**Hand-over note: visit to a wool school**

The school runs felting and spinning courses and wants a small hand-cranked drum carder to use in class and sell to its students. The machines they know are too big and too dear. We expect to sell 300 a year.

What it has to do:
- Make a batt at least 400 mm long and 90 mm wide. They part it with their own 5 mm steel needles, then peel it off whole while the drum turns slowly backward for a full turn.
- The fast drum's points should run 3.5 to 4.5 times as fast as the slow drum's. The two sets pass within 1 mm and must never touch.
- Take 30 N at the hand in steady work, and survive 100 N when a wad jams it. Empty, it should need less than 5 N.
- Leave 25 mm under the hand grip at its lowest point, for fingers.

Where it lives:
- It is stored in a cupboard bay 350 mm long, 220 mm deep and 240 mm high, with nothing taken off that could get lost.
- At most 2.5 kg, because students carry it.
- Tables are 40 mm thick. The school's clamps open to 70 mm; the jaw reaches 25 mm in and stands 25 mm above whatever it holds.
- It is used indoors, among loose fibre and wool grease. Between courses it travels in a van that reaches 55 °C.

Money: 120 euros to make, all in. The first year's 300 machines must also pay for whatever tooling we buy.

# The design

**Two drums in a 350 mm bay**

The batt sets the large drum. Fibre lies round it from one side of the seam to the other, and the seam needs a lane without wires for the 5 mm needle. I give the lane 18 mm. At the wire roots, 75.6 mm from the axis, the batt is 2π × 75.6 − 18 = 457 mm long. With 12 mm wires the drum is 175 mm over the points.

The points must run about four times as fast on one drum as on the other. Two equal drums geared 4:1 would do that. At the smallest size that still gives 400 mm they stand about 157 mm apart, and the large gear is then 252 mm across. That is too tall for a 240 mm bay. So I split the ratio: the feeding drum, the licker-in, is 88 mm over the points, half the size, and turns at half the speed. That makes 2 × 175.2 / 88 = 3.98. The axes are 132 mm apart and the machine is 308 mm long.

Between the frames, 130 mm apart, the width is shared out as 4 mm of gap, 20 mm for the gears, 102 mm of drum and 4 mm of gap. The drum is 12 mm wider than the batt, because the ramp has to keep fibre off the cloth's edges: with 92 mm of drum it could feed only 80 to 85 mm.

**Turning them against each other**

The drums turn in opposite directions. A crossed belt would do it, but 100 N on an 80 mm crank is 8 N m, or 16 N m at the licker-in. On a pulley of 88 mm radius that is 182 N of belt pull, plus the tension to stop slip, all carried by light frames. Small gears would need two idlers and their shafts. One pair of large gears spans the distance and reverses the motion by itself: 32 and 64 teeth, module 2.75. There is no ratchet, so the drum turns backward freely for peeling.

The large gear, 177 mm over its tips, overlaps the main drum in side view. It therefore runs in its own plane, with 6 mm between the teeth and the drum.

The large gear's teeth are the thin ones. In a jam, 182 N acts about 4.2 mm above a foot 3.36 mm thick and 14 mm wide: 182 × 4.2 / (14 × 3.36² / 6) is about 29 MPa. I allow 35 MPa for printed PETG, so this is the tightest stress in the two gears.

**A gap that can be set**

Printed cores and cloth will scatter by perhaps 0.5 mm either way, more than the gap itself. A fixed gap would touch on some machines. So the licker-in turns on two bearings about a fixed steel axle, and each end of that axle slides in a slot, 0.2 mm inward and 0.5 mm outward from a drawn gap of 0.4 mm. A machine that comes out 0.5 mm wide closes to 0.7 mm; one that comes out 0.5 mm tight opens to 0.4 mm. An M3 setting screw in the frame's edge backs each end, because gears and fibre push the axle outward.

An M4 screw then locks the axle. Clamped through plastic, it would slacken as the plastic creeps in a hot van. I put a steel sleeve through the frame, its foot 0.2 mm proud of the slot's floor, so head, sleeve and axle clamp steel on steel.

Moving the axle also moves the gears. Backlash is 0.65 mm as drawn, and each end of travel changes it by 2 × tan 14.5° × the movement: 0.55 mm at the closest and 0.9 mm at the widest. I accept the lost motion, because unfinished printed flanks need the room at the close end.

**Crank and cupboard**

An 80 mm crank turns 30 N into 2.4 N m. The main axis is 120 mm above the table, so the grip's underside passes 120 − 80 − 10 = 30 mm above it. A 100 mm crank would leave 10 mm.

With the grip standing out, the machine is 249 mm deep. To fit 220 mm, a fixed grip would have to shrink from 47 to 18 mm, which is no handle. I buy a crank whose grip folds along the arm and locks when open; folded, the depth is 203 mm. It sits on an 8 mm square, held by an end screw.

The main shaft is 12 mm hexagon bar in C45, so gear and drum are driven without keys. Its worst section is the root of the square: 100 N at 68 mm gives about 91 MPa in bending, and 8 N m gives about 78 MPa in torsion, roughly 165 MPa combined. C45 yields at 340 MPa or more, so it carries that easily.

**What 300 a year allows**

Seven pieces have shapes that suit moulding: two frames, two gears, two drum cores and the feed ramp. Even at 3,000 euros a mould, that is 70 euros on each first-year machine, more than half the target. I print them. PLA softens close to the van's 55 °C, so they are PETG.

Printing shapes the pieces. Gears and frames lie flat, with hubs and pockets facing up. Cores stand upright with their spokes or front wall on the bed. The ramp prints on its side, so its floor has no steps to catch fibre. The seats for bearings, shaft and axle are bored, broached or milled afterwards.

Patterns of printed holes can't be trusted to a tenth. The large gear is centred on the licker-in by one spigot only. Three 9 mm dogs drive in 9.6 mm pockets, and three screws merely hold the gear on. If all three share a jam, each dog carries 16 N m / (3 × 19 mm) = 281 N, or 9 MPa on the 9 × 3.5 mm clear of its chamfer; one alone would see 27 MPa.

The base is 18 mm birch plywood, since solid wood would swell between the frames and change the drums' end float. Axle and clamp sleeves are turned from free-cutting steel, spacers from aluminium. Stainless strips clamp the cloth's ends. Card cloth, sealed 10 × 19 × 5 bearings, crank, screws, inserts and feet are bought.

The ramp's floor rises at 22° and passes 4 mm under the licker-in's points. It is 90 mm wide, to keep fibre off the cloth's edges.

**Putting it together**

Ramp and feet go on the base. Bearings, inserts and clamp sleeves go into the frames. The licker-in gets its bearings and axle, then its gear, turned until the dogs bear in the driving direction before the screws are tightened. Shaft and small gear are pressed to the main core. Both cores are clothed. The rear frame goes on, then the main drum, the licker-in and the front frame. The gap is set at each end against a card, the axle is locked, and the crank goes on last.

**Check against the brief**

- Batt length 400 mm: met, 457 mm at the wire roots.
- Batt width 90 mm: met. The ramp feeds 90 to 95 mm, onto 25 rows of wires that span 24 × 4 = 96 mm.
- Needle and backward turn: met. The lane is 18 mm at the roots, the strip's screws lie flush and nothing blocks reverse.
- Speed ratio 3.5 to 4.5: met, 3.98.
- Points within 1 mm, never touching: to be tested. Setting gives 0.4 to 0.7 mm for the scatter I assume, and the printed drums' runout comes on top.
- 30 N steady: shaft and gears hold it, at under a third of the jam's stresses, but only with the base clamped; the bought crank is to be tested. Unheld, the machine tips at about 15 N down or 7 N up at the grip.
- 100 N jam: to be tested. Shaft and gears are calculated to hold, with little margin in the large gear's teeth; the bought crank isn't calculated.
- Under 5 N empty: to be tested. Ball bearings on both drums serve it.
- 25 mm under the grip: met, 30 mm.
- Bay 350 × 220 × 240 mm: met, 308 × 203 × 208 mm folded, nothing removed.
- 2.5 kg: not shown yet. I estimate 2.3 kg, as long as the thick prints are filled sparsely; to be weighed with the filling settled. If it is over, the ramp must be hollowed out.
- Clamps: met. Foot, base and table make 59.5 mm. The bare right end is 45 mm long, and 25 mm in from its edge the drum is 32 mm above the base.
- 55 °C in the van: PETG is chosen for it; the press fits are to be tested warm.
- Loose fibre and wool grease: to be tested. The bearings are sealed, but the gears run open; if fibre packs their teeth, they need a cover, which isn't in the model yet.
- 120 euros: not costed. Printing without moulds, the catalogue crank and the sawn base serve it, but printing, machining, bought parts and assembly must be priced before release.

design.py (build123d, millimetres) builds the pieces and their assembly, and ends with product, the parts list, where each made piece names the folder of its shop programs. Its other words: bodies: what moves as one, the first standing still; joins: how the copies of a body hold; joints: a tree, each at 0 in the pose drawn; after: joints that move first; holds_by: the pair that keeps a setting, or hand, or load; flexible: thin and springy; stops: copies that meet at the end of a range; couples: gears, screws, belts and cables; springs: their two ends; order: each copy with the way it comes from, and how far; show: about six seconds of the product at work; yearly: how many are made in a year; spec: the ratings, loads, sizes and flows of such a product.

FILE: design.py
"""Hand-cranked drum carder: two wire-clothed drums, geared 2:1, and a folding crank."""
from math import acos, cos, degrees, pi, radians, sin, sqrt, tan

from build123d import *


# Base and feed ramp; heights count from the base's underside
BASE_L, BASE_W, BASE_T, BASE_CHAMFER = 294, 130, 18, 0.8  # for heavy batts, the user's bench clamp goes on its bare right end
FOOT_D, FOOT_H, FOOT_INSET = 12, 1.5, 7  # at the very corners, against tipping
RAMP_EDGE, CHEEK_SLOPE, RAMP_FLARE = [(0, 12.5), (12.5, 22.5), (25, 29)], 18, 1.5  # the cheeks, from the base's left end and top face
RAMP_L, RAMP_NOSE, CHEEK_T = 108, 8, 3
TRAY_W, TRAY_SLOPE, FEED_GAP = 90, 22, 4  # a flat floor, narrower than the cloth, passes this close under the licker-in's wires
RAMP_SCREWS = [(x - BASE_L / 2, y) for x in (35, 90) for y in (-20, 40)]
RAMP_SCREW_D, RAMP_SCREW_L, RAMP_CLEAR, RAMP_PILOT, RAMP_PILOT_DEEP = 3.5, 30, 4, 2.8, 15

# Gears: an involute pair with opposite profile shifts
MODULE, PRESSURE_ANGLE, BACKLASH = 2.75, 14.5, 0.65  # the teeth run as printed, with 0.5 of backlash left at the closest setting
DRIVE_TEETH, DRIVEN_TEETH = 32, 64
DRIVE_RADII = (42.9, 44.2, 49.2, 49.8)
DRIVEN_RADII = (81.4, 83.8, 87.7, 88.3)
DRIVE_TOOTH = 5.5  # thickness on the pitch circle
DRIVEN_TOOTH = pi * MODULE - DRIVE_TOOTH - BACKLASH
SLOT_R, SLOT_W, SLOT_ARC = 31, 14.5, 46
WINDOW_R, SPOKE_ROOT_R, GEAR_SPOKE_W, GEAR_SPOKE_ANGLE = 70, 29.5, 8, 21
GEAR_T, GEAR_HUB_L, DRIVE_HUB_D, DRIVEN_HUB_D = 14, 6, 26, 50  # the teeth bear 100 N at the grip in a jam
SPIGOT_L, SPIGOT_BORE, GEAR_SCREW_R, GEAR_SCREW_L = 3, 15.3, 19, 16
DOG_D, DOG_L = 9, 4  # three dogs on the large gear's hub drive the licker-in
DOG_POCKET, GEAR_SCREW_CLEAR = DOG_D + 0.6, 3.6  # only the spigot centres the gear, and the dogs bear before the screws do

# Axes, as (x, height); the line of centres and the crank lie at TILT
TILT, CENTRES = 2, MODULE * (DRIVE_TEETH + DRIVEN_TEETH) / 2
MAIN = Vector(67.5, 118.5)
LICKER = MAIN - Vector(CENTRES, 0).rotate(Axis.Z, TILT)

# Side frames
FRAME_T, FRAME_BOTTOM, FRAME_LEFT = 8, 3, -71.5
LEG_HALF, LEG_KNEE, LEG_LEAN = 34, 26, 18.5
RAIL_TOP, RAIL_UNDER, SILL_TOP, OPENING_LEFT = 122, 107.5, 29, -23.5
MAIN_BOSS_R, LICKER_BOSS_R = 13, 11
LIGHT_BOTTOM, LIGHT_OFFSET, LIGHT_TOP_W, LIGHT_LOW, LIGHT_HIGH = 21.5, 9, 5.6, 25, 34.5  # the small windows
SCREW_Z, SCREW_FIRST, SCREW_PITCH, FRAME_HOLE = 12, -60.5, 15.6, 3
SCREW_XS = [SCREW_FIRST + SCREW_PITCH * k for k in (0, 1, 2, 3, 7, 8, 9, 10)]
SPARE_HOLES = [*[(x, 22) for x in (-66, 40.5, 96)], (SCREW_FIRST + SCREW_PITCH * 6, SCREW_Z)]
FRAME_SCREW_D, FRAME_SCREW_L, BASE_PILOT, BASE_PILOT_DEEP = 2.6, 25, 1.9, 20

# Shafts, ball bearings 6800 and spacers
BEARING_ID, BEARING_OD, BEARING_W, INNER_RING_D = 10, 19, 5, 12.9
PRESS, PLAY, PRINT_PLAY = 0.08, 0.1, 0.2
BEARING_SEAT, BEARING_CLEAR = BEARING_OD - PRESS, 16
HEX_AF, HEX_LAND, HEX_RELIEF, HEX_MOUTH = 12, 12, 12.5, 14.5  # gear and drum are pressed on; the drum grips on a land at each end
HEX_BORE = HEX_AF - PRESS
SQUARE_AF, SQUARE_L = 8, 16  # drive square DIN 79, for the crank
SIDE_GAP, END_FLOAT = 4, 0.4  # each spacer is this short, for the scatter of the sawn base and the prints
SPACER_D, SPACER_NOSE_D, SPACER_NOSE, SPACER_BORE = 18, 12.5, 1, 10.2
AXLE_D, AXLE_SEAT, AXLE_AF, AXLE_FLAT_L, CHAMFER = 12, 5, 8, 5.3, 0.5
SET_IN, SET_OUT = 0.2, 0.5  # each end of the axle slides this far in its slot, to set the wires' gap against a card; its screw locks it
SLIDE_L, SLIDE_W, SLIDE_ROUND = BEARING_ID + SET_IN + SET_OUT, AXLE_AF + PLAY, 2
SLIDE, SLIDE_DEEP = LICKER - Vector((SET_OUT - SET_IN) / 2, 0), AXLE_SEAT + PRINT_PLAY  # the axle's end stays off the slot's floor
CLAMP_SEAT, CLAMP_TIGHT, CLAMP_BORE, CLAMP_LEAD = 6.5, 0.05, 4.8, 0.2  # the axle screw clamps a steel sleeve, and no plastic
CLAMP_D, CLAMP_L, CLAMP_FLANGE_D, CLAMP_FLANGE = CLAMP_SEAT + CLAMP_TIGHT, FRAME_T - AXLE_SEAT, 8.5, 1
SETTING_D, SETTING_L, INSERT_D, INSERT_L, INSERT_SUNK = 3, 6, 4, 4, 0.5  # a setting screw in each frame's edge backs the axle
BOSS_EDGE, SETTING_DEEP = LICKER - Vector(LICKER_BOSS_R, 0), LICKER_BOSS_R - BEARING_ID / 2 + SET_IN
END_THREAD, END_TAP_DEEP, TAP_ROOM, TAP_PITCH = 4, 13, 2.5, 0.7
INSIDE, OUTSIDE = BASE_W / 2, BASE_W / 2 + FRAME_T
GEAR_Y, GEAR_L = SIDE_GAP - INSIDE, GEAR_T + GEAR_HUB_L
HEX_L, AXLE_L = BASE_W - 2 * SIDE_GAP, BASE_W + 2 * AXLE_SEAT
DRUM_Y, DRUM_W = GEAR_Y + GEAR_L, HEX_L - GEAR_L
LONG_SPACER_L = DRUM_Y + SPIGOT_L + INSIDE
AXLE_FRONT, AXLE_REAR = AXLE_SEAT + LONG_SPACER_L + BEARING_W, AXLE_SEAT + SIDE_GAP + BEARING_W + END_FLOAT

# Drums and card cloth
BACKING_T, WIRE_H = 2.6, 12
WIRE_D, WIRE_PITCH, ROW_PITCH = 0.4, 3, 4  # 54 points a square inch
WIRE_ROOT, KNEE_H, KNEE_BACK, TIP_AHEAD, TIP_GAP = 1, 5.5, 2, 2, 0.4
MAIN_R, RIM_T, SPOKE_T, SPOKE_L = 73, 3.2, 3.2, 81
CLOTH_H = BACKING_T + WIRE_H
LICKER_R = CENTRES - TIP_GAP - MAIN_R - 2 * CLOTH_H
SEAM_ANGLE, PAD_T = -75, 13
MAIN_HUB_D, LICKER_HUB_D, RIB_T, WALL_T = 22, 25.4, 2.4, 6
STRIP_W, STRIP_T, STRIP_ROUND, STRIP_PITCH = 10, 2, 2, 43
STRIP_SQUEEZE, SEAM_GAP, MAIN_LANE, LICKER_LANE = 0.4, 1, 18, 12  # only the main drum's lane takes the doffing rod
TAPPING_D, TAPPING_HEAD, TAPPING_CLEAR, TAPPING_PILOT, STRIP_SCREW_L, STRIP_PILOT_DEEP = 2.9, 5.5, 3.2, 2.4, 13, 10.5

# Fold-away crank, a catalogue unit; levels count outward from the back of its hub
CRANK_R, HUB_D, TIP_D, ARM_TIP_W, PANEL_INSET, PANEL_GROOVE = 80, 27.5, 15, 16, 4.5, 1.2
CRANK_GAP, HUB_L, HUB_BACK_D, ARM_BACK, ARM_FACE, PIN_LEVEL = 4, 30, 22, 14, 26, 37
CAP_D, CAP_SEAT_D, CAP_HOLE, CAP_SEAT, CAP_LIP = 18, 20.5, 16, 29, 1.2
BUSH_D, BUSH_L, HUB_FLOOR = 14, SQUARE_L + 0.5, 2  # the screw clamps this steel bush on the shaft's shoulder
BUSH_TOP = HUB_FLOOR + BUSH_L
CRANK_Y = -OUTSIDE - CRANK_GAP
FRONT_JOURNAL, REAR_JOURNAL = GEAR_Y - CRANK_Y + HUB_FLOOR + SQUARE_L, SIDE_GAP + FRAME_T

# The crank's grip; lengths count from the hinge pin
SEAT = 7  # where the sleeve rests on the arm, folded or open
LUG_D, LUG_SLOT, FORK_W, SLEEVE_D, SLEEVE_FLANGE = 10, 3.5, 4, 15.5, 3
GRIP_D, GRIP_NOSE_D, GRIP_L, GRIP_TAPER, GRIP_ROUND = 20.5, 16.5, 47, 19, 2
PIN_D, LUG_SHANK, LUG_NOSE, PULL = 2.5, 18, 4, 5.5
SPINDLE_D, SPINDLE_END, SPINDLE_HEAD_D, SPINDLE_HEAD_L = 6, 44, 9.5, 2
TUBE_D, TUBE_END, RIM_D, RIM_L = 12.5, 53, 14.5, 1.5  # the grip revolves on the sleeve's tube, behind its rolled rim
SPRING_D, SPRING_WIRE, SPRING_L, SPRING_POCKET = 8, 0.8, 20, 8.4  # 9 coils, 32 long when free: it presses with 15 N
TONGUE_L, TONGUE_T = SEAT + PULL, LUG_SLOT - PLAY
LUG_TOP, SOCKET_END, GRIP_START = SEAT + LUG_NOSE, SEAT + LUG_NOSE + 0.5, SEAT + SLEEVE_FLANGE
GRIP_END = GRIP_START + GRIP_L

UP = (Align.CENTER, Align.CENTER, Align.MIN)
DOWN = (Align.CENTER, Align.CENTER, Align.MAX)
FLIP = Rot(Y=180)


def polar(r, angle):
    return Vector(r, 0).rotate(Axis.Z, angle)


def turned(*outline):
    """A round piece from its half section, as (diameter, z) corners."""
    with BuildPart() as piece:
        with BuildSketch(Plane.XZ):
            Polygon(*[(d / 2, z) for d, z in outline], align=None)
        revolve()
    return piece.part


def tapped_hole(d, depth):
    core, floor = d - TAP_PITCH, -depth - TAP_ROOM
    return turned((0, 0), (d, 0), (d, -depth), (core, -depth), (core, floor), (0, floor))


def make_base():
    with BuildPart() as base:
        Box(BASE_L, BASE_W, BASE_T, align=UP)
        chamfer(base.edges().group_by(Axis.Z)[-1], BASE_CHAMFER)
        for side in (-1, 1):
            with Locations(*[Plane((x, side * INSIDE, SCREW_Z), z_dir=(0, side, 0)) for x in SCREW_XS]):
                Hole(BASE_PILOT / 2, BASE_PILOT_DEEP)
        with Locations(*[Plane((x, y, 0), z_dir=(0, 0, -1)) for x, y in RAMP_SCREWS]):
            CounterSinkHole(RAMP_CLEAR / 2, RAMP_SCREW_D, counter_sink_angle=90)
    return base.part


def make_feed_ramp():
    """A flat tray between two cheeks. Its left end is x = 0."""
    (x, z), width = RAMP_EDGE[-1], DRUM_W + 2 * CHEEK_T
    nip = LICKER + (BASE_L / 2, -BASE_T) + polar(LICKER_R + CLOTH_H + FEED_GAP, TRAY_SLOPE - 90)
    slope = polar(1, TRAY_SLOPE)
    with BuildPart() as ramp:
        with BuildSketch(Plane.XZ.offset(CHEEK_T - DRUM_Y)) as cheek:
            with BuildLine():
                Spline(*RAMP_EDGE, tangents=[(1, 1), polar(1, CHEEK_SLOPE)])
                Polyline((x, z), (RAMP_L, z + (RAMP_L - x) * tan(radians(CHEEK_SLOPE))), (RAMP_L, 0), (0, 0), RAMP_EDGE[0])
            make_face()
            fillet(cheek.vertices().sort_by(Axis.Y)[-1], RAMP_NOSE)
        extrude(amount=width, dir=(0, 1, 0))
        with BuildSketch(Plane((nip.X, DRUM_Y + DRUM_W / 2, nip.Y), x_dir=(0, 1, 0), z_dir=(slope.X, 0, slope.Y))):
            Polygon((-TRAY_W / 2, 0), (TRAY_W / 2, 0), (width / 2, (width - TRAY_W) / 2), (-width / 2, (width - TRAY_W) / 2), align=None)
        extrude(amount=2 * RAMP_L, both=True, mode=Mode.SUBTRACT)
        with BuildSketch(Plane.YZ), Locations((DRUM_Y - CHEEK_T, 0)):  # the front cheek's flared foot
            Polygon((0, 0), (0, RAMP_FLARE + 1), (-RAMP_FLARE, 1), (-RAMP_FLARE, 0), align=None)
        extrude(amount=RAMP_L, dir=(1, 0, 0))
        with Locations(*[Plane((x + BASE_L / 2, y, 0), z_dir=(0, 0, -1)) for x, y in RAMP_SCREWS]):
            Hole(RAMP_PILOT / 2, RAMP_PILOT_DEEP)
    return ramp.part


def frame_outline():
    lean, right = tan(radians(LEG_LEAN)), MAIN.X + LEG_HALF
    leg = lambda z: LEG_HALF - (z - LEG_KNEE) * lean  # half width of the main leg
    with BuildSketch() as plate:
        Polygon((FRAME_LEFT, FRAME_BOTTOM), (right, FRAME_BOTTOM), (right, LEG_KNEE), (MAIN.X + leg(MAIN.Y), MAIN.Y),
                (MAIN.X, RAIL_TOP), (LICKER.X, RAIL_TOP), (FRAME_LEFT, LICKER.Y), align=None)
        fillet(plate.vertices().group_by(Axis.Y)[0], 9)
        fillet(plate.vertices().filter_by_position(Axis.Y, LEG_KNEE - 1, LEG_KNEE + 1), 30)
        for centre, boss, blend in ((MAIN, MAIN_BOSS_R, 15), (LICKER, LICKER_BOSS_R, 60)):
            with Locations(centre):
                Circle(boss)
            fillet([v for v in plate.vertices(Select.LAST) if (Vector(v) - centre).length < boss + 1 and v.X < centre.X + boss - 0.01], blend)
        with BuildSketch(mode=Mode.SUBTRACT) as opening:
            Polygon((OPENING_LEFT, SILL_TOP), (MAIN.X - leg(SILL_TOP), SILL_TOP), (MAIN.X - leg(RAIL_UNDER), RAIL_UNDER),
                    (OPENING_LEFT - (RAIL_UNDER - SILL_TOP) * lean, RAIL_UNDER), align=None)
            fillet(opening.vertices(), 5)
        for x, way, high in ((LICKER.X, 1, LIGHT_HIGH), (MAIN.X, -1, LIGHT_LOW), (MAIN.X, 1, LIGHT_LOW)):
            with BuildSketch(mode=Mode.SUBTRACT) as light:
                corners = [(0, 0), (LIGHT_TOP_W + high * lean, 0), (LIGHT_TOP_W, high), (0, high)][::way]
                Polygon(*[(x + way * (LIGHT_OFFSET + u), LIGHT_BOTTOM + v) for u, v in corners], align=None)
                fillet(light.vertices().group_by(Axis.Y)[-1], 2.8)
                fillet(light.vertices().group_by(Axis.Y)[0], 1.8)
        with Locations(*[(x, SCREW_Z) for x in SCREW_XS], *SPARE_HOLES):
            Circle(FRAME_HOLE / 2, mode=Mode.SUBTRACT)
    return plate.sketch


def make_front_frame():
    """The inner face is z = 0."""
    with BuildPart() as frame:
        extrude(frame_outline(), FRAME_T, dir=(0, 0, 1))
        with Locations(Plane(MAIN, z_dir=(0, 0, -1))):  # seat of bearing 6800
            CounterBoreHole(BEARING_CLEAR / 2, BEARING_SEAT / 2, BEARING_W)
        with BuildSketch(), Locations(SLIDE):  # the axle's flatted end slides here
            RectangleRounded(SLIDE_L, SLIDE_W, SLIDE_ROUND)
        extrude(amount=SLIDE_DEEP, mode=Mode.SUBTRACT)
        with Locations(SLIDE):  # seat of the clamp sleeve
            Hole(CLAMP_SEAT / 2)
        with Locations(Plane(BOSS_EDGE + (0, 0, FRAME_T / 2), z_dir=(-1, 0, 0))):  # for the setting screw's M3 heat-set insert
            Cylinder(INSERT_D / 2, SETTING_DEEP, align=DOWN, mode=Mode.SUBTRACT)
    return frame.part


def make_rear_frame():
    return mirror(make_front_frame(), Plane.XY)


def toothed(teeth, radii, thickness, phase=0):
    """A gear's outline: round-tipped teeth and round roots."""
    root, foot, top, tip = radii
    pitch_r, step, pressure = MODULE * teeth / 2, 360 / teeth, radians(PRESSURE_ANGLE)
    base_r = pitch_r * cos(pressure)

    def flank(r, side, turn=0):
        a = acos(min(base_r / r, 1))
        half = (thickness / 2 / pitch_r + tan(pressure) - pressure - tan(a) + a) * max(base_r / r, 1)
        return polar(r, turn + side * degrees(half))

    middle = (max(foot, base_r) + top) / 2
    with BuildLine() as tooth:
        for side in (-1, 1):
            ThreePointArc(*[flank(r, side) for r in (foot, middle, top)])
        ThreePointArc(flank(top, -1), (tip, 0), flank(top, 1))
        ThreePointArc(flank(foot, 1), polar(root, step / 2), flank(foot, -1, step))
    return Face(Wire([edge.rotate(Axis.Z, (k + phase) * step) for k in range(teeth) for edge in tooth.edges()]))


def hexagon(across, depth):
    with BuildPart() as prism:
        with BuildSketch():
            RegularPolygon(across / 2, 6, major_radius=False)
        extrude(amount=-depth)
    return prism.part


def hex_bore(depth):
    """Tight on the shaft, with a lead-in at each end."""
    with BuildPart() as bore:
        add(hexagon(HEX_BORE, depth))
        with Locations((0, 0, 0), Pos(Z=-depth) * FLIP):
            Cone(HEX_MOUTH / 2 - 2, HEX_MOUTH / 2, 2, align=DOWN)
    return bore.part


# Gears, cores and cloth: the front face is z = 0, and they reach back along -z
def make_drive_gear():
    with BuildPart() as gear:
        with BuildSketch():
            add(toothed(DRIVE_TEETH, DRIVE_RADII, DRIVE_TOOTH))
            for k in range(4):
                slot = Edge.make_circle(SLOT_R, start_angle=90 * k - SLOT_ARC / 2, end_angle=90 * k + SLOT_ARC / 2)
                SlotArc(slot, SLOT_W, mode=Mode.SUBTRACT)
        extrude(amount=GEAR_T, dir=(0, 0, -1))
        Cylinder(DRIVE_HUB_D / 2, GEAR_L, align=DOWN)
        add(hex_bore(GEAR_L), mode=Mode.SUBTRACT)
    return gear.part


def bays(inner, outer, spoke, angle, *rounds):
    """The six openings between a hub, a rim and straight spokes; their corners are rounded at the rim, then at the hub."""
    with BuildSketch() as openings:
        Circle(outer)
        Circle(inner, mode=Mode.SUBTRACT)
        with PolarLocations(outer, 6, angle):
            Rectangle(2 * outer, spoke, mode=Mode.SUBTRACT)
        for r, size in zip((outer, inner), rounds):
            fillet([v for v in openings.vertices() if abs(Vector(v).length - r) < 0.01 and abs(v.Y) > 0.01], size)
    return openings.sketch


GEAR_SCREWS = [polar(GEAR_SCREW_R, SEAM_ANGLE + 60 + 120 * k) for k in range(3)]
DOGS = [polar(GEAR_SCREW_R, SEAM_ANGLE + 120 * k) for k in range(3)]
STRIP_SCREWS = [-DRUM_W / 2 + k * STRIP_PITCH for k in (-1, 0, 1)]


def make_driven_gear():
    with BuildPart() as gear:
        with BuildSketch():
            add(toothed(DRIVEN_TEETH, DRIVEN_RADII, DRIVEN_TOOTH, 0.5))
            add(bays(SPOKE_ROOT_R, WINDOW_R, GEAR_SPOKE_W, GEAR_SPOKE_ANGLE, 7, 14), mode=Mode.SUBTRACT)
        extrude(amount=GEAR_T, dir=(0, 0, -1))
        Cylinder(DRIVEN_HUB_D / 2, GEAR_L, align=DOWN)
        Cylinder((BEARING_SEAT - PRINT_PLAY) / 2, GEAR_L + SPIGOT_L - PRINT_PLAY, align=DOWN)  # centres the gear and traps the bearing
        Hole(SPIGOT_BORE / 2)
        with Locations(*DOGS):
            Cylinder(DOG_D / 2, GEAR_L + DOG_L, align=DOWN)
        chamfer(gear.edges().group_by(Axis.Z)[0], CHAMFER)
        with Locations(*[Plane(at - (0, 0, GEAR_L), z_dir=(0, 0, -1)) for at in GEAR_SCREWS]):
            Hole(TAPPING_PILOT / 2, GEAR_SCREW_L - WALL_T + 2)
    return gear.part


def seam_level(radius):
    """A core is flat under the seam strip, which then squeezes both ends of the cloth evenly."""
    return sqrt(radius ** 2 - (STRIP_W / 2) ** 2)


def seam_plane(level):
    return Plane(polar(level, SEAM_ANGLE), z_dir=polar(1, SEAM_ANGLE))


def drum_blank(radius, cover=0):
    with BuildPart() as blank:
        Cylinder(radius + cover, DRUM_W, align=DOWN)
        split(bisect_by=seam_plane(seam_level(radius) + cover), keep=Keep.BOTTOM)
    return blank.part


def seam_pad(radius):
    """The rim is thick under the seam, for the strip's screws."""
    return split(drum_blank(radius), seam_plane(radius - PAD_T), mode=Mode.PRIVATE)


def seam_holes(radius):
    return [Pos(Z=z) * seam_plane(seam_level(radius)).location for z in STRIP_SCREWS]


def make_main_core():
    with BuildPart() as core:
        add(drum_blank(MAIN_R))
        extrude(bays(MAIN_HUB_D / 2, MAIN_R - RIM_T, SPOKE_T, SEAM_ANGLE + 30, 6), DRUM_W, dir=(0, 0, -1), mode=Mode.SUBTRACT)
        with BuildSketch(Plane.XY.offset(-SPOKE_L)):  # the spokes end short of the rear
            Circle(MAIN_R - RIM_T)
            Circle(MAIN_HUB_D / 2, mode=Mode.SUBTRACT)
        extrude(amount=-DRUM_W, mode=Mode.SUBTRACT)
        add(seam_pad(MAIN_R))
        add(hex_bore(DRUM_W), mode=Mode.SUBTRACT)
        with Locations((0, 0, -HEX_LAND)):
            add(hexagon(HEX_RELIEF, DRUM_W - 2 * HEX_LAND), mode=Mode.SUBTRACT)
        with Locations(*seam_holes(MAIN_R)):
            Hole(TAPPING_PILOT / 2, STRIP_PILOT_DEEP)
    return core.part


def make_licker_core():
    with BuildPart() as core:
        add(drum_blank(LICKER_R))
        ribs = bays(LICKER_HUB_D / 2, LICKER_R - RIM_T, RIB_T, SEAM_ANGLE + 30)
        extrude(Pos(Z=-WALL_T) * ribs, DRUM_W, dir=(0, 0, -1), mode=Mode.SUBTRACT)
        add(seam_pad(LICKER_R))
        front, rear, relief = -SPIGOT_L - BEARING_W, BEARING_W - DRUM_W, BEARING_OD - 2  # seats of bearings 6800; the front one ends in a cone
        add(turned((0, 0), (BEARING_SEAT, 0), (BEARING_SEAT, front), (relief, front - 1.5), (relief, rear),
                   (BEARING_SEAT, rear), (BEARING_SEAT, -DRUM_W), (0, -DRUM_W)), mode=Mode.SUBTRACT)
        with Locations(*GEAR_SCREWS):
            Hole(GEAR_SCREW_CLEAR / 2, WALL_T)
        with Locations(*DOGS):
            Hole(DOG_POCKET / 2, DOG_L + PRINT_PLAY)
        with Locations(*seam_holes(LICKER_R)):
            Hole(TAPPING_PILOT / 2, STRIP_PILOT_DEEP)
    return core.part


def make_cloth_backing(radius):
    with BuildPart() as backing:
        add(drum_blank(radius, BACKING_T))
        add(drum_blank(radius), mode=Mode.SUBTRACT)
        with PolarLocations(radius, 1, SEAM_ANGLE):
            Box(4 * BACKING_T, SEAM_GAP, DRUM_W, align=DOWN, mode=Mode.SUBTRACT)
        with Locations(*seam_holes(radius)):
            Hole(TAPPING_CLEAR / 2, 2 * BACKING_T)
    return backing.part

def make_cloth_wires(radius, lean, lane):
    """Staggered rows of kneed wires, rooted in the backing; lean 1 points them anticlockwise."""
    r = radius + BACKING_T
    span = 2 * pi * r - lane - 2 * WIRE_PITCH / 3
    steps, rows = round(span / WIRE_PITCH), int(DRUM_W / ROW_PITCH)
    wire = [(0, 0), (KNEE_H, -KNEE_BACK), (WIRE_H, TIP_AHEAD), (KNEE_H, 1.3 * WIRE_D - KNEE_BACK), (0, WIRE_D)][::lean]
    corners = [polar(r + high, SEAM_ANGLE + degrees((lane / 2 + k * span / steps) / r + lean * along / (r + high)))
               for k in range(steps + 1) for high, along in wire]
    with BuildPart() as row:  # a row is drawn as one comb of square wires
        with BuildSketch():
            with BuildLine():
                start, end = (corners[k].normalized() * (r - WIRE_ROOT) for k in (0, -1))
                Polyline(start, *corners, end)
                ThreePointArc(end, polar(r - WIRE_ROOT, SEAM_ANGLE + 180), start)
            make_face()
        extrude(amount=WIRE_D / 2, both=True)
    return Compound([Location((0, 0, (j + 0.5 - rows / 2) * ROW_PITCH - DRUM_W / 2), j % 3 * degrees(WIRE_PITCH / 3 / r)) * row.solid()
                     for j in range(rows)])


def make_seam_strip():
    with BuildPart() as strip:
        with BuildSketch():
            RectangleRounded(DRUM_W, STRIP_W, STRIP_ROUND)
        extrude(amount=STRIP_T)
        with Locations((0, 0, STRIP_T)), GridLocations(STRIP_PITCH, 0, 3, 1):  # the heads lie flush, so that the doffing rod slides over them
            CounterSinkHole(TAPPING_CLEAR / 2, TAPPING_HEAD / 2, counter_sink_angle=90)
    return strip.part


def make_main_shaft():
    """The hexagon's front end is z = 0."""
    with BuildPart() as shaft:
        add(hexagon(HEX_AF, HEX_L))
        with Locations((0, 0, FRONT_JOURNAL)):
            Cylinder(BEARING_ID / 2, FRONT_JOURNAL + HEX_L + REAR_JOURNAL, align=DOWN)
        ends = shaft.edges().filter_by(GeomType.CIRCLE).sort_by(Axis.Z)
        chamfer([ends[0], ends[-1]], CHAMFER)
        with BuildSketch(Plane.XY.offset(FRONT_JOURNAL)):
            Circle(BEARING_ID)
            Rectangle(SQUARE_AF - PLAY, SQUARE_AF - PLAY, mode=Mode.SUBTRACT)
        extrude(amount=-SQUARE_L, mode=Mode.SUBTRACT)
        with Locations((0, 0, FRONT_JOURNAL)):
            add(tapped_hole(END_THREAD, END_TAP_DEEP), mode=Mode.SUBTRACT)
    return shaft.part


def make_licker_axle():
    with BuildPart() as axle:
        Cylinder(BEARING_ID / 2, AXLE_L, align=DOWN)
        chamfer(axle.edges().filter_by(GeomType.CIRCLE), CHAMFER)
        with Locations((0, 0, -AXLE_FRONT)):
            Cylinder(AXLE_D / 2, AXLE_L - AXLE_FRONT - AXLE_REAR, align=DOWN)
        with Locations((0, 0, 0), Pos(Z=-AXLE_L) * FLIP):
            add(tapped_hole(END_THREAD, END_TAP_DEEP), mode=Mode.SUBTRACT)
            with GridLocations(0, AXLE_AF + AXLE_D, 1, 2):  # flats guide it in the frames' slots and keep it from turning
                Box(AXLE_D, AXLE_D, AXLE_FLAT_L, align=DOWN, mode=Mode.SUBTRACT)
    return axle.part


def make_clamp_sleeve():
    """Its flange stands on the frame's outer face, z = 0; the axle's end slides on its foot."""
    with BuildPart() as sleeve:
        Cylinder(CLAMP_D / 2, CLAMP_L, align=DOWN)
        chamfer(sleeve.edges().group_by(Axis.Z)[0], CLAMP_LEAD)
        Cylinder(CLAMP_FLANGE_D / 2, CLAMP_FLANGE, align=UP)
        Hole(CLAMP_BORE / 2)
    return sleeve.part


def make_short_spacer():
    """Its nose, on top, touches only the bearing's inner ring."""
    with BuildPart() as spacer:
        Cylinder(SPACER_D / 2, SIDE_GAP - SPACER_NOSE, align=UP)
        Cylinder(SPACER_NOSE_D / 2, SIDE_GAP - END_FLOAT, align=UP)
        Hole(SPACER_BORE / 2)
    return spacer.part


def make_long_spacer():
    with BuildPart() as spacer:
        Cylinder(SPACER_NOSE_D / 2, LONG_SPACER_L - END_FLOAT, align=UP)
        Hole(SPACER_BORE / 2)
    return spacer.part


# Bought parts
def make_crank_arm():
    tip = (-CRANK_R, 0)
    with BuildPart() as arm:
        with BuildSketch(Plane.XY.offset(ARM_BACK)) as web:
            Polygon((0, -HUB_D / 2), (0, HUB_D / 2), (-CRANK_R, ARM_TIP_W / 2), (-CRANK_R, -ARM_TIP_W / 2), align=None)
        extrude(amount=ARM_FACE - ARM_BACK)
        fillet(arm.edges().filter_by(lambda e: e.length > CRANK_R), 1.5)
        with Locations((0, 0, ARM_BACK)):
            Cylinder(HUB_D / 2, HUB_L - ARM_BACK, align=UP)
            with Locations(tip):
                Cylinder(ARM_TIP_W / 2, ARM_FACE - ARM_BACK, align=UP)
                Cylinder(TIP_D / 2, PIN_LEVEL + SEAT - ARM_BACK, align=UP)
        fillet(arm.edges().filter_by(GeomType.CIRCLE).filter_by_position(Axis.Z, HUB_L - 0.1, PIN_LEVEL + SEAT + 0.1), 0.8)
        Cylinder(HUB_BACK_D / 2, ARM_BACK, align=UP)
        with BuildSketch(Plane.XY.offset(ARM_FACE)) as panel:  # a groove frames the panel on the arm's face
            offset(web.sketch_local, -PANEL_INSET, kind=Kind.INTERSECTION)
            with Locations((0, 0), tip):
                Circle(HUB_D / 2 + 3, mode=Mode.SUBTRACT)
            fillet(panel.vertices().filter_by(lambda v: abs(v.Y) > 1), 1.5)
            offset(panel.sketch_local, -PANEL_GROOVE, mode=Mode.SUBTRACT)
        extrude(amount=-PANEL_GROOVE, mode=Mode.SUBTRACT)
        Hole(BEARING_ID / 2 + 0.3)
        lip = CAP_SEAT - CAP_LIP  # the cap's fingers catch under this lip
        add(turned((0, HUB_FLOOR), (BUSH_D, HUB_FLOOR), (BUSH_D, BUSH_TOP), (CAP_HOLE + 2, BUSH_TOP), (CAP_HOLE + 2, lip), (CAP_HOLE, lip),
                   (CAP_HOLE, CAP_SEAT), (CAP_SEAT_D, CAP_SEAT), (CAP_SEAT_D, HUB_L), (0, HUB_L)), mode=Mode.SUBTRACT)
        with Locations((-CRANK_R, 0, PIN_LEVEL)):
            with Locations((0, 0, -LUG_SHANK)):
                Cylinder(LUG_D / 2, 2 * LUG_SHANK, align=UP, mode=Mode.SUBTRACT)
            with Locations((TIP_D / 2, 0, -SPINDLE_D / 2 - 0.5)):  # the tongue's way out
                Box(TIP_D, FORK_W, 2 * SEAT, align=UP, mode=Mode.SUBTRACT)
            with Locations((SEAT + 1, 0, 0)):  # the folded sleeve rests on this flat
                Box(2, TIP_D, SLEEVE_D + 2, mode=Mode.SUBTRACT)
    return arm.part


def make_hub_bush():
    with BuildPart() as bush:
        Cylinder(BUSH_D / 2, BUSH_L, align=UP)
        Box(SQUARE_AF, SQUARE_AF, BUSH_L, align=UP, mode=Mode.SUBTRACT)
    return bush.part


# Hinge and grip: the pin lies along y through the origin
def make_hinge_lug():
    nose = LUG_D - PLAY
    with BuildPart() as lug:
        add(turned((0, LUG_TOP), (nose - 2 * CHAMFER, LUG_TOP), (nose, LUG_TOP - CHAMFER), (nose, SEAT - CHAMFER), (LUG_D, SEAT - 1),
                   (LUG_D, -LUG_SHANK), (0, -LUG_SHANK)))
        with Locations((0, 0, -SPINDLE_D / 2)):
            Box(2 * LUG_D, LUG_SLOT, 2 * LUG_TOP, align=UP, mode=Mode.SUBTRACT)
        Cylinder(PIN_D / 2, 2 * LUG_D, rotation=(90, 0, 0), mode=Mode.SUBTRACT)
    return lug.part


def make_grip_spindle():
    r = (SPINDLE_D - PLAY) / 2
    with BuildPart() as spindle:
        with BuildSketch(Plane.XZ) as tongue:  # one corner is round, to swing; the square heel stops it at 90 degrees
            Polygon((-r, -r), (r, -r), (r, TONGUE_L), (-r, TONGUE_L), align=None)
            fillet(tongue.vertices().group_by(Axis.Y)[0].sort_by(Axis.X)[-1], SPINDLE_D / 2)
        extrude(amount=TONGUE_T / 2, both=True)
        Cylinder(r, 2 * TONGUE_L, mode=Mode.INTERSECT)
        with Locations((0, 0, SPINDLE_END)):
            Cylinder(r, SPINDLE_END - TONGUE_L, align=DOWN)
            Cylinder((SPINDLE_HEAD_D - PLAY) / 2, SPINDLE_HEAD_L, align=UP)
        Cylinder((PIN_D + PLAY) / 2, SPINDLE_D, rotation=(90, 0, 0), mode=Mode.SUBTRACT)
    return spindle.part


def make_locking_sleeve():
    """Its socket slides over the lug's nose and locks the open hinge. It doesn't revolve: the spring holds it on the arm."""
    with BuildPart() as sleeve:
        add(turned((0, SEAT), (SLEEVE_D - 2 * CHAMFER, SEAT), (SLEEVE_D, SEAT + CHAMFER), (SLEEVE_D, GRIP_START), (TUBE_D, GRIP_START),
                   (TUBE_D, TUBE_END), (RIM_D, TUBE_END), (RIM_D, TUBE_END + RIM_L), (0, TUBE_END + RIM_L)))
        with Locations((0, 0, TUBE_END + RIM_L)):  # the spindle's head stops the pull at the step
            CounterBoreHole(SPINDLE_D / 2, SPINDLE_HEAD_D / 2, TUBE_END + RIM_L - SPINDLE_END + PULL)
            Hole(SPRING_POCKET / 2, TUBE_END + RIM_L - SPINDLE_END + SPRING_L)
        Cylinder(LUG_D / 2, SOCKET_END, align=UP, mode=Mode.SUBTRACT)
    return sleeve.part


def make_grip():
    with BuildPart() as grip:
        add(turned((0, GRIP_START + PLAY), (GRIP_NOSE_D, GRIP_START + PLAY), (GRIP_D, GRIP_START + GRIP_TAPER), (GRIP_D, GRIP_END), (0, GRIP_END)))
        fillet(grip.edges().filter_by(GeomType.CIRCLE).sort_by(Axis.Z)[-1], GRIP_ROUND)
        with Locations((0, 0, GRIP_END)):
            CounterBoreHole((TUBE_D + PLAY) / 2, RIM_D / 2 + PLAY, GRIP_END - TUBE_END + PLAY)
    return grip.part


def make_grip_spring():
    return make_ring(SPRING_D - 2 * SPRING_WIRE, SPRING_D, SPRING_L)


def make_ring(bore, outside, high):
    with BuildPart() as ring:
        Cylinder(outside / 2, high, align=UP)
        Hole(bore / 2)
    return ring.part


def make_split_ring(bore, outside, high, slit):
    """A lock washer, as fitted."""
    with BuildPart() as ring:
        add(make_ring(bore, outside, high))
        with Locations((outside / 2, 0, 0)):
            Box(outside, slit, high, align=UP, mode=Mode.SUBTRACT)
    return ring.part


def make_socket_screw(d, length, head_d, head_h, key, point=0):
    with BuildPart() as screw:
        add(turned((0, -length), (0.2 if point else d, -length), (d, point - length + 0.01), (d, 0), (head_d, 0),
                   (head_d, 0.9 * head_h), (0.9 * head_d, head_h), (0, head_h)))
        with BuildSketch(Plane.XY.offset(head_h)):
            RegularPolygon(key / 2, 6, major_radius=False)
        extrude(amount=-0.55 * head_h, mode=Mode.SUBTRACT)
    return screw.part


def make_setting_screw(d=SETTING_D, length=SETTING_L):
    with BuildPart() as screw:
        Cylinder(d / 2, length, align=DOWN)
        chamfer(screw.edges().group_by(Axis.Z)[0], 0.12 * d)
        add(hexagon(d / 2, 2), mode=Mode.SUBTRACT)
    return screw.part


def make_cross_screw(*outline):
    with BuildPart() as screw:
        add(turned(*outline))
        with BuildSketch(Plane.XY.offset(outline[-1][1])):
            for angle in (0, 90):
                Rectangle(3, 0.7, rotation=angle)
        extrude(amount=-1.3, mode=Mode.SUBTRACT)
    return screw.part


def make_tapping_screw(length, sunk=False):
    head = [(TAPPING_D, (TAPPING_D - TAPPING_HEAD) / 2), (TAPPING_HEAD, 0), (0, 0)] if sunk else [(TAPPING_D, 0), (TAPPING_HEAD, 0), (TAPPING_HEAD, 1.4), (3.6, 2.4), (0, 2.4)]
    return make_cross_screw((0, -length), (0.6, -length), (TAPPING_D, 2.3 - length), *head)


def make_wood_screw(d=RAMP_SCREW_D, length=RAMP_SCREW_L):
    return make_cross_screw((0, -length), (0.3, -length), (d, 1.2 * d - length), (d, -d / 2), (2 * d, 0), (0, 0))


def make_hub_cap():
    shank, barb, deep = CAP_HOLE - PLAY, CAP_HOLE + 0.7, 9
    with BuildPart() as cap:
        with BuildSketch(Plane.XZ):
            with BuildLine():
                dome = TangentArc((0, 1.6), (CAP_D / 2, 0.6), tangent=(1, 0))
                Polyline(dome @ 1, *[(d / 2, z) for d, z in ((CAP_D, 0), (shank, 0), (shank, -0.4), (barb, -3.8),
                                                           (shank - 1, -deep), (shank - 2.3, -deep), (shank - 2.3, 0), (0, 0))], dome @ 0)
            make_face()
        revolve()
        with Locations((0, 0, -0.8)), PolarLocations(CAP_HOLE / 2, 6):  # slots between the fingers
            Box(CAP_HOLE / 2, 1.8, deep, align=DOWN, mode=Mode.SUBTRACT)
    return cap.part


def at(centre, y, turn=0):
    """A place on the side view, with z toward the front."""
    return Pos(centre[0], y, centre[1] + FOOT_H) * Rot(X=90) * Rot(Z=turn)


def on(axis, y):
    return at(tuple(axis), y, TILT)


def point(place):
    return list(place.position)


MAIN_DRUM, LICKER_DRUM, CRANK = on(MAIN, DRUM_Y), on(LICKER, DRUM_Y), on(MAIN, CRANK_Y)
HINGE = CRANK * Pos(-CRANK_R, 0, PIN_LEVEL)
GRIP = HINGE * Rot(Y=90)
DRUMS = ((MAIN_DRUM, MAIN_R), (LICKER_DRUM, LICKER_R))
STRIPS = [drum * Rot(Z=SEAM_ANGLE) * Pos(seam_level(r) + BACKING_T - STRIP_SQUEEZE, 0, -DRUM_W / 2) * Rot(Y=90) for drum, r in DRUMS]
BEARINGS = [on(MAIN, -INSIDE), on(MAIN, INSIDE + BEARING_W), on(LICKER, DRUM_Y + SPIGOT_L + BEARING_W), on(LICKER, DRUM_Y + DRUM_W)]
SETTINGS = [at(tuple(BOSS_EDGE), side * (INSIDE + FRAME_T / 2)) * Rot(Y=-90) for side in (-1, 1)]

if __name__ == "__main__":
    foot = turned((0, -FOOT_H), (0.84 * FOOT_D, -FOOT_H), (FOOT_D, 0), (0, 0))
    inner_ring, outer_ring = make_ring(BEARING_ID, INNER_RING_D, BEARING_W), make_ring(INNER_RING_D + 0.4, BEARING_OD, BEARING_W)
    frame_screw = make_socket_screw(FRAME_SCREW_D, FRAME_SCREW_L, 4.6, 2.6, 2, point=2.5)
    axle_screw, wood_screw = make_socket_screw(END_THREAD, 12, 7, 4, 3), make_wood_screw()
    strip_screw, gear_screw = make_tapping_screw(STRIP_SCREW_L, sunk=True), make_tapping_screw(GEAR_SCREW_L)
    strip, spacer, clamp_sleeve = make_seam_strip(), make_short_spacer(), make_clamp_sleeve()
    insert, setting_screw = turned((SETTING_D, 0), (SETTING_D, -INSERT_L), (INSERT_D, -INSERT_L), (INSERT_D, 0)), make_setting_screw()
    assembly = Compound(children=[
        Pos(Z=FOOT_H) * make_base(),  # Base-1
        *[Pos(Z=FOOT_H) * p * foot for p in GridLocations(BASE_L - 2 * FOOT_INSET, BASE_W - 2 * FOOT_INSET, 2, 2)],  # Foot
        Pos(-BASE_L / 2, 0, FOOT_H + BASE_T) * make_feed_ramp(),  # Feed ramp-1
        *[Pos(x, y, FOOT_H) * FLIP * wood_screw for x, y in RAMP_SCREWS],  # Ramp screw
        at((0, 0), -INSIDE) * make_front_frame(),  # Front frame-1
        at((0, 0), INSIDE) * make_rear_frame(),  # Rear frame-1
        *[at((x, SCREW_Z), -OUTSIDE) * frame_screw for x in SCREW_XS],  # Frame screw
        *[at((x, SCREW_Z), OUTSIDE) * FLIP * frame_screw for x in SCREW_XS],  # Frame screw
        *[p * inner_ring for p in BEARINGS],  # Bearing inner ring
        *[p * outer_ring for p in BEARINGS],  # Bearing outer ring
        on(MAIN, GEAR_Y) * make_main_shaft(),  # Main shaft-1
        on(MAIN, GEAR_Y) * make_drive_gear(),  # Drive gear-1
        MAIN_DRUM * make_main_core(),  # Main core-1
        MAIN_DRUM * make_cloth_backing(MAIN_R),  # Main cloth backing-1
        MAIN_DRUM * make_cloth_wires(MAIN_R, -1, MAIN_LANE),  # Main cloth wires-1
        at(tuple(LICKER), -INSIDE - AXLE_SEAT) * make_licker_axle(),  # Licker-in axle-1
        on(LICKER, GEAR_Y) * make_driven_gear(),  # Driven gear-1
        LICKER_DRUM * make_licker_core(),  # Licker-in core-1
        LICKER_DRUM * make_cloth_backing(LICKER_R),  # Licker-in cloth backing-1
        LICKER_DRUM * make_cloth_wires(LICKER_R, 1, LICKER_LANE),  # Licker-in cloth wires-1
        *[LICKER_DRUM * Pos(p.X, p.Y, -WALL_T) * FLIP * gear_screw for p in GEAR_SCREWS],  # Gear screw
        *[p * strip for p in STRIPS],  # Seam strip
        *[p * Pos(k * STRIP_PITCH, 0, STRIP_T) * strip_screw for p in STRIPS for k in (-1, 0, 1)],  # Strip screw
        on(MAIN, GEAR_Y) * spacer,  # Short spacer-1
        on(MAIN, -GEAR_Y) * FLIP * spacer,  # Short spacer-2
        on(LICKER, INSIDE) * spacer,  # Short spacer-3
        on(LICKER, DRUM_Y + SPIGOT_L) * make_long_spacer(),  # Long spacer-1
        on(SLIDE, -OUTSIDE) * clamp_sleeve,  # Clamp sleeve-1
        on(SLIDE, OUTSIDE) * FLIP * clamp_sleeve,  # Clamp sleeve-2
        on(LICKER, -OUTSIDE - CLAMP_FLANGE) * axle_screw,  # Axle screw-1
        on(LICKER, OUTSIDE + CLAMP_FLANGE) * FLIP * axle_screw,  # Axle screw-2
        *[p * Pos(Z=-INSERT_SUNK) * insert for p in SETTINGS],  # Setting insert
        *[p * Pos(Z=SETTING_L + SET_IN - SETTING_DEEP) * setting_screw for p in SETTINGS],  # Setting screw
        CRANK * make_crank_arm(),  # Crank arm-1
        CRANK * Pos(Z=HUB_FLOOR) * make_hub_bush(),  # Hub bush-1
        CRANK * Pos(Z=BUSH_TOP) * make_ring(4.3, 12, 1),  # Crank washer-1
        CRANK * Pos(Z=BUSH_TOP + 1) * make_split_ring(4.1, 7, 1.2, 0.25),  # Crank lock washer-1
        CRANK * Pos(Z=BUSH_TOP + 2.2) * make_socket_screw(END_THREAD, 12, 7, 4, 3),  # Crank screw-1
        CRANK * Pos(Z=CAP_SEAT) * make_hub_cap(),  # Hub cap-1
        HINGE * make_hinge_lug(),  # Hinge lug-1
        HINGE * Rot(X=90) * Cylinder(PIN_D / 2, LUG_D - 1),  # Hinge pin-1
        GRIP * make_grip_spindle(),  # Grip spindle-1
        GRIP * make_locking_sleeve(),  # Locking sleeve-1
        GRIP * make_grip(),  # Grip-1
        GRIP * Pos(Z=SPINDLE_END - SPRING_L) * make_grip_spring(),  # Grip spring-1
    ])


def made(folder, material, finish):
    return {"folder": folder, "material": material, "finish": finish}


def of_crank(material, finish):
    return {"bought": FOLDING_CRANK, "material": material, "finish": finish}


def copies(name, first, last):
    return [f"{name}-{k}" for k in range(first, last + 1)]


def put(names, way, travel):
    return {"put": names.split(", ") if isinstance(names, str) else names, "from": list(way), "travel": travel}


def bearing(k, way):
    return put(f"Bearing inner ring-{k}, Bearing outer ring-{k}", way, 15)


def clothe(drum, k):
    return [{"put": [f"{drum} cloth backing-1", f"{drum} cloth wires-1"], "in_place": "wound"},
            put(f"Seam strip-{k}", SEAM_WAY, 20), put(copies("Strip screw", 3 * k - 2, 3 * k), SEAM_WAY, 25)]


FRONT, REAR, ABOVE, BELOW, LEFT = (0, -1, 0), (0, 1, 0), (0, 0, 1), (0, 0, -1), (-1, 0, 0)
SEAM_WAY, GRIP_WAY, PIN_WAY = ((cos(radians(TILT + a)), 0, sin(radians(TILT + a))) for a in (SEAM_ANGLE, 0, 90))
FOLDING_CRANK = "crank handle 80 mm with fold-away revolving grip, 8 mm square bore, reinforced nylon"
CHARCOAL, STEEL, CLOTH = "#38393e plastic", "free-cutting steel 11SMnPb30", "card cloth, 54 points a square inch, cut for the "

product = {
    "name": "Drum carder",
    "yearly": 300,
    "pieces": {
        "Base": made("base", "plywood", "#46505c paint"),
        "Feed ramp": made("feed_ramp", "PETG", "black plastic"),
        "Front frame": made("front_frame", "PETG", CHARCOAL),
        "Rear frame": made("rear_frame", "PETG", CHARCOAL),
        "Drive gear": made("drive_gear", "PETG", CHARCOAL),
        "Driven gear": made("driven_gear", "PETG", CHARCOAL),

        "Main core": made("main_core", "PETG", CHARCOAL),
        "Licker-in core": made("licker_core", "PETG", CHARCOAL),
        "Seam strip": made("seam_strip", "stainless steel 304", "stainless steel"),
        "Main shaft": made("main_shaft", "steel C45", "blackened steel"),
        "Licker-in axle": made("licker_axle", STEEL, "blackened steel"),
        "Clamp sleeve": made("clamp_sleeve", STEEL, "blackened steel"),
        "Short spacer": made("short_spacer", "aluminium 6061-T6", "aluminium"),
        "Long spacer": made("long_spacer", "aluminium 6061-T6", "aluminium"),
        # The crank comes complete from its catalogue; only the parts that show or move are drawn
        "Crank arm": of_crank("PA6-GF30", "#3c3d42 plastic"),
        "Hub bush": of_crank("mild steel", "blackened steel"),
        "Hinge lug": of_crank("alloy steel 42CrMo4", "blackened steel"),
        "Hinge pin": of_crank("alloy steel 42CrMo4", "steel"),
        "Grip spindle": of_crank("alloy steel 42CrMo4", "zinc steel"),
        "Locking sleeve": of_crank("mild steel", "blackened steel"),
        "Grip spring": {**of_crank("spring steel", "steel"), "flexible": True},
        "Grip": of_crank("acetal (POM)", "black plastic"),
        "Hub cap": {"bought": "domed snap cap 18 mm, supplied with the crank", "material": "pa66", "finish": "black plastic"},
        # Card cloth is one unit: wire staples set through plies of cotton with a rubber face
        "Main cloth backing": {"bought": CLOTH + "main drum", "material": "rubber", "finish": "#e8867c rubber"},
        "Main cloth wires": {"bought": CLOTH + "main drum", "material": "spring steel", "finish": "zinc steel", "flexible": True},
        "Licker-in cloth backing": {"bought": CLOTH + "licker-in", "material": "rubber", "finish": "#e8867c rubber"},
        "Licker-in cloth wires": {"bought": CLOTH + "licker-in", "material": "spring steel", "finish": "zinc steel", "flexible": True},
        "Bearing inner ring": {"bought": "BEARING 6800"},  # sealed; balls and seals are drawn with the outer ring
        "Bearing outer ring": {"bought": "BEARING 6800"},
        "Foot": {"bought": "FOOT 12x1.5"},
        "Ramp screw": {"bought": "WOOD 3.5x30"},
        "Frame screw": {"bought": "socket head wood screw 2.6 x 25", "material": "mild steel", "finish": "zinc steel",
                        "threads": [{"male": True, "d": FRAME_SCREW_D, "pitch": -1.1, "from": [0, 0, 0], "to": [0, 0, -FRAME_SCREW_L]}]},
        "Axle screw": {"bought": "ISO4762 M4x12", "finish": "zinc steel"},  # with a locking patch on its thread
        "Setting screw": {"bought": "ISO4026 M3x6"},  # likewise with a locking patch
        "Setting insert": {"bought": "INSERT M3x4"},
        "Gear screw": {"bought": "TAPPING 2.9x16"},
        "Strip screw": {"bought": "countersunk tapping screw ISO 7050 2.9 x 13", "material": "mild steel", "finish": "zinc steel",
                        "threads": [{"male": True, "d": TAPPING_D, "pitch": -1.1, "from": [0, 0, -STRIP_T], "to": [0, 0, -STRIP_SCREW_L]}]},
        "Crank screw": {"bought": "ISO4762 M4x12"},
        "Crank washer": {"bought": "large or penny washer ISO7093 M4, 12 x 1, zinc steel", "material": "mild steel", "finish": "zinc steel"},
        "Crank lock washer": {"bought": "spring lock washer M4, DIN 7980, square section, 4.1 x 7 x 1.2", "material": "spring steel", "finish": "zinc steel"},
    },
    "bodies": {
        "frame": ["Base-1"],
        "main drum": ["Main shaft-1", "Drive gear-1", "Main core-1", "Main cloth backing-1", "Main cloth wires-1", "Seam strip-1",
                      *copies("Strip screw", 1, 3), *copies("Short spacer", 1, 2), *copies("Bearing inner ring", 1, 2),
                      "Crank arm-1", "Hub bush-1", "Crank washer-1", "Crank lock washer-1", "Crank screw-1", "Hub cap-1", "Hinge lug-1", "Hinge pin-1"],
        "licker-in": ["Driven gear-1", "Licker-in core-1", "Licker-in cloth backing-1", "Licker-in cloth wires-1", "Seam strip-2",
                      *copies("Strip screw", 4, 6), *copies("Gear screw", 1, 3), *copies("Bearing outer ring", 3, 4)],
        "spindle": ["Grip spindle-1", "Grip spring-1"],
        "sleeve": ["Locking sleeve-1"],
        "grip": ["Grip-1"],
    },
    "joins": [
        *[[foot, "Base-1", "glue"] for foot in copies("Foot", 1, 4)],
        *[[f"Bearing outer ring-{k}", seat, "press"] for k, seat in enumerate(["Front frame-1", "Rear frame-1", *2 * ["Licker-in core-1"]], 1)],
        *[[f"{piece}-{k}", f"{side} frame-1", "press"] for piece in ("Clamp sleeve", "Setting insert") for k, side in enumerate(("Front", "Rear"), 1)],
        # The inner rings are only a light push fit (j6), and the spacers locate them
        *[[f"Bearing inner ring-{k}", seat, "press"] for k, seat in enumerate(2 * ["Main shaft-1"] + 2 * ["Licker-in axle-1"], 1)],
        # Each pair of wires is a staple, pushed through the backing from behind
        *[[f"{drum} cloth wires-1", f"{drum} cloth backing-1", "press"] for drum in ("Main", "Licker-in")],
        # The cloth lies on double-sided tape, and the seam strips clamp its ends
        ["Main cloth backing-1", "Main core-1", "glue"], ["Licker-in cloth backing-1", "Licker-in core-1", "glue"],
        ["Main core-1", "Main shaft-1", "press"], ["Drive gear-1", "Main shaft-1", "press"], ["Hub cap-1", "Crank arm-1", "snap"],
    ],
    "joints": [
        {"name": "crank", "type": "hinge", "on": "frame", "moves": "main drum", "at": point(MAIN_DRUM), "axis": REAR, "holds_by": "hand"},
        {"name": "feed", "type": "hinge", "on": "frame", "moves": "licker-in", "at": point(LICKER_DRUM), "axis": REAR},
        {"name": "fold", "type": "hinge", "on": "main drum", "moves": "spindle", "at": point(HINGE), "axis": [-v for v in PIN_WAY],
         "range": [0, 90], "after": {"lock": PULL}, "holds_by": ["Locking sleeve-1", "Crank arm-1"]},  # when open, sleeve and lug hold it
        {"name": "lock", "type": "slide", "on": "spindle", "moves": "sleeve", "at": point(HINGE), "axis": GRIP_WAY, "range": [0, PULL]},
        {"name": "grip", "type": "hinge", "on": "sleeve", "moves": "grip", "at": point(HINGE), "axis": GRIP_WAY},
    ],
    "stops": [
        {"joint": "fold", "at": 0, "between": ["Grip spindle-1", "Hinge lug-1"]},
        {"joint": "fold", "at": 90, "between": ["Grip spindle-1", "Hinge lug-1"]},
        {"joint": "lock", "at": 0, "between": ["Locking sleeve-1", "Crank arm-1"]},
        {"joint": "lock", "at": PULL, "between": ["Locking sleeve-1", "Grip spindle-1"]},
    ],
    "couples": [{"follows": "feed", "drive": "crank", "ratio": -DRIVE_TEETH / DRIVEN_TEETH, "between": ["Driven gear-1", "Drive gear-1"]}],
    "springs": [{"copy": "Grip spring-1", "from": ["sleeve", point(GRIP * Pos(Z=SPINDLE_END - SPRING_L))], "to": ["spindle", point(GRIP * Pos(Z=SPINDLE_END))]}],
    "order": [
        {"put": ["Base-1"]}, put("Feed ramp-1", ABOVE, 30), put(copies("Ramp screw", 1, 4), BELOW, 35), put(copies("Foot", 1, 4), BELOW, 10),
        {"group": "rear", "steps": [{"put": ["Rear frame-1"]}, bearing(2, FRONT), put("Setting insert-2", LEFT, 10), put("Clamp sleeve-2", REAR, 10)]},
        put("@rear", REAR, 20), put(copies("Frame screw", 9, 16), REAR, 30),
        {"group": "main drum", "steps": [
            {"put": ["Main core-1"]}, put("Main shaft-1", FRONT, 140), put("Drive gear-1", FRONT, 55), *clothe("Main", 1),
            put("Short spacer-1", FRONT, 35), put("Short spacer-2", REAR, 15)]},
        put("@main drum", FRONT, 150),
        {"group": "licker-in", "steps": [
            {"put": ["Licker-in core-1"]}, bearing(3, FRONT), put("Licker-in axle-1", REAR, 140), bearing(4, REAR), put("Driven gear-1", FRONT, 40),
            put(copies("Gear screw", 1, 3), REAR, 120), *clothe("Licker-in", 2), put("Long spacer-1", FRONT, 35), put("Short spacer-3", REAR, 10)]},
        put("@licker-in", FRONT, 170), put("Axle screw-2", REAR, 20),
        {"group": "front", "steps": [{"put": ["Front frame-1"]}, bearing(1, REAR), put("Setting insert-1", LEFT, 10), put("Clamp sleeve-1", FRONT, 10)]},
        put("@front", FRONT, 35), put(copies("Frame screw", 1, 8), FRONT, 30), put("Axle screw-1", FRONT, 20), put(copies("Setting screw", 1, 2), LEFT, 10),
        put("Crank arm-1, Hub bush-1, Hinge lug-1, Hinge pin-1, Grip spindle-1, Locking sleeve-1, Grip spring-1, Grip-1", FRONT, 25),
        put("Crank washer-1", FRONT, 20), put("Crank lock washer-1", FRONT, 20), put("Crank screw-1", FRONT, 30), put("Hub cap-1", FRONT, 12),
    ],
    "show": [
        {"move": {"lock": PULL}, "seconds": 0.4}, {"move": {"fold": 90}, "seconds": 0.9}, {"move": {"lock": 0}, "seconds": 0.3},
        {"move": {"crank": 720, "grip": 720}, "seconds": 4.5, "steady": True},
    ],
    "spec": {"size": [308, 203, 208], "grams": 2300,
             "work": [{"drive": "crank", "by": "hand", "out": "feed", "travel": 180, "newtons": 1000}],
             "loads": [{"joint": "crank", "newton_metres": 2.4}]},
}
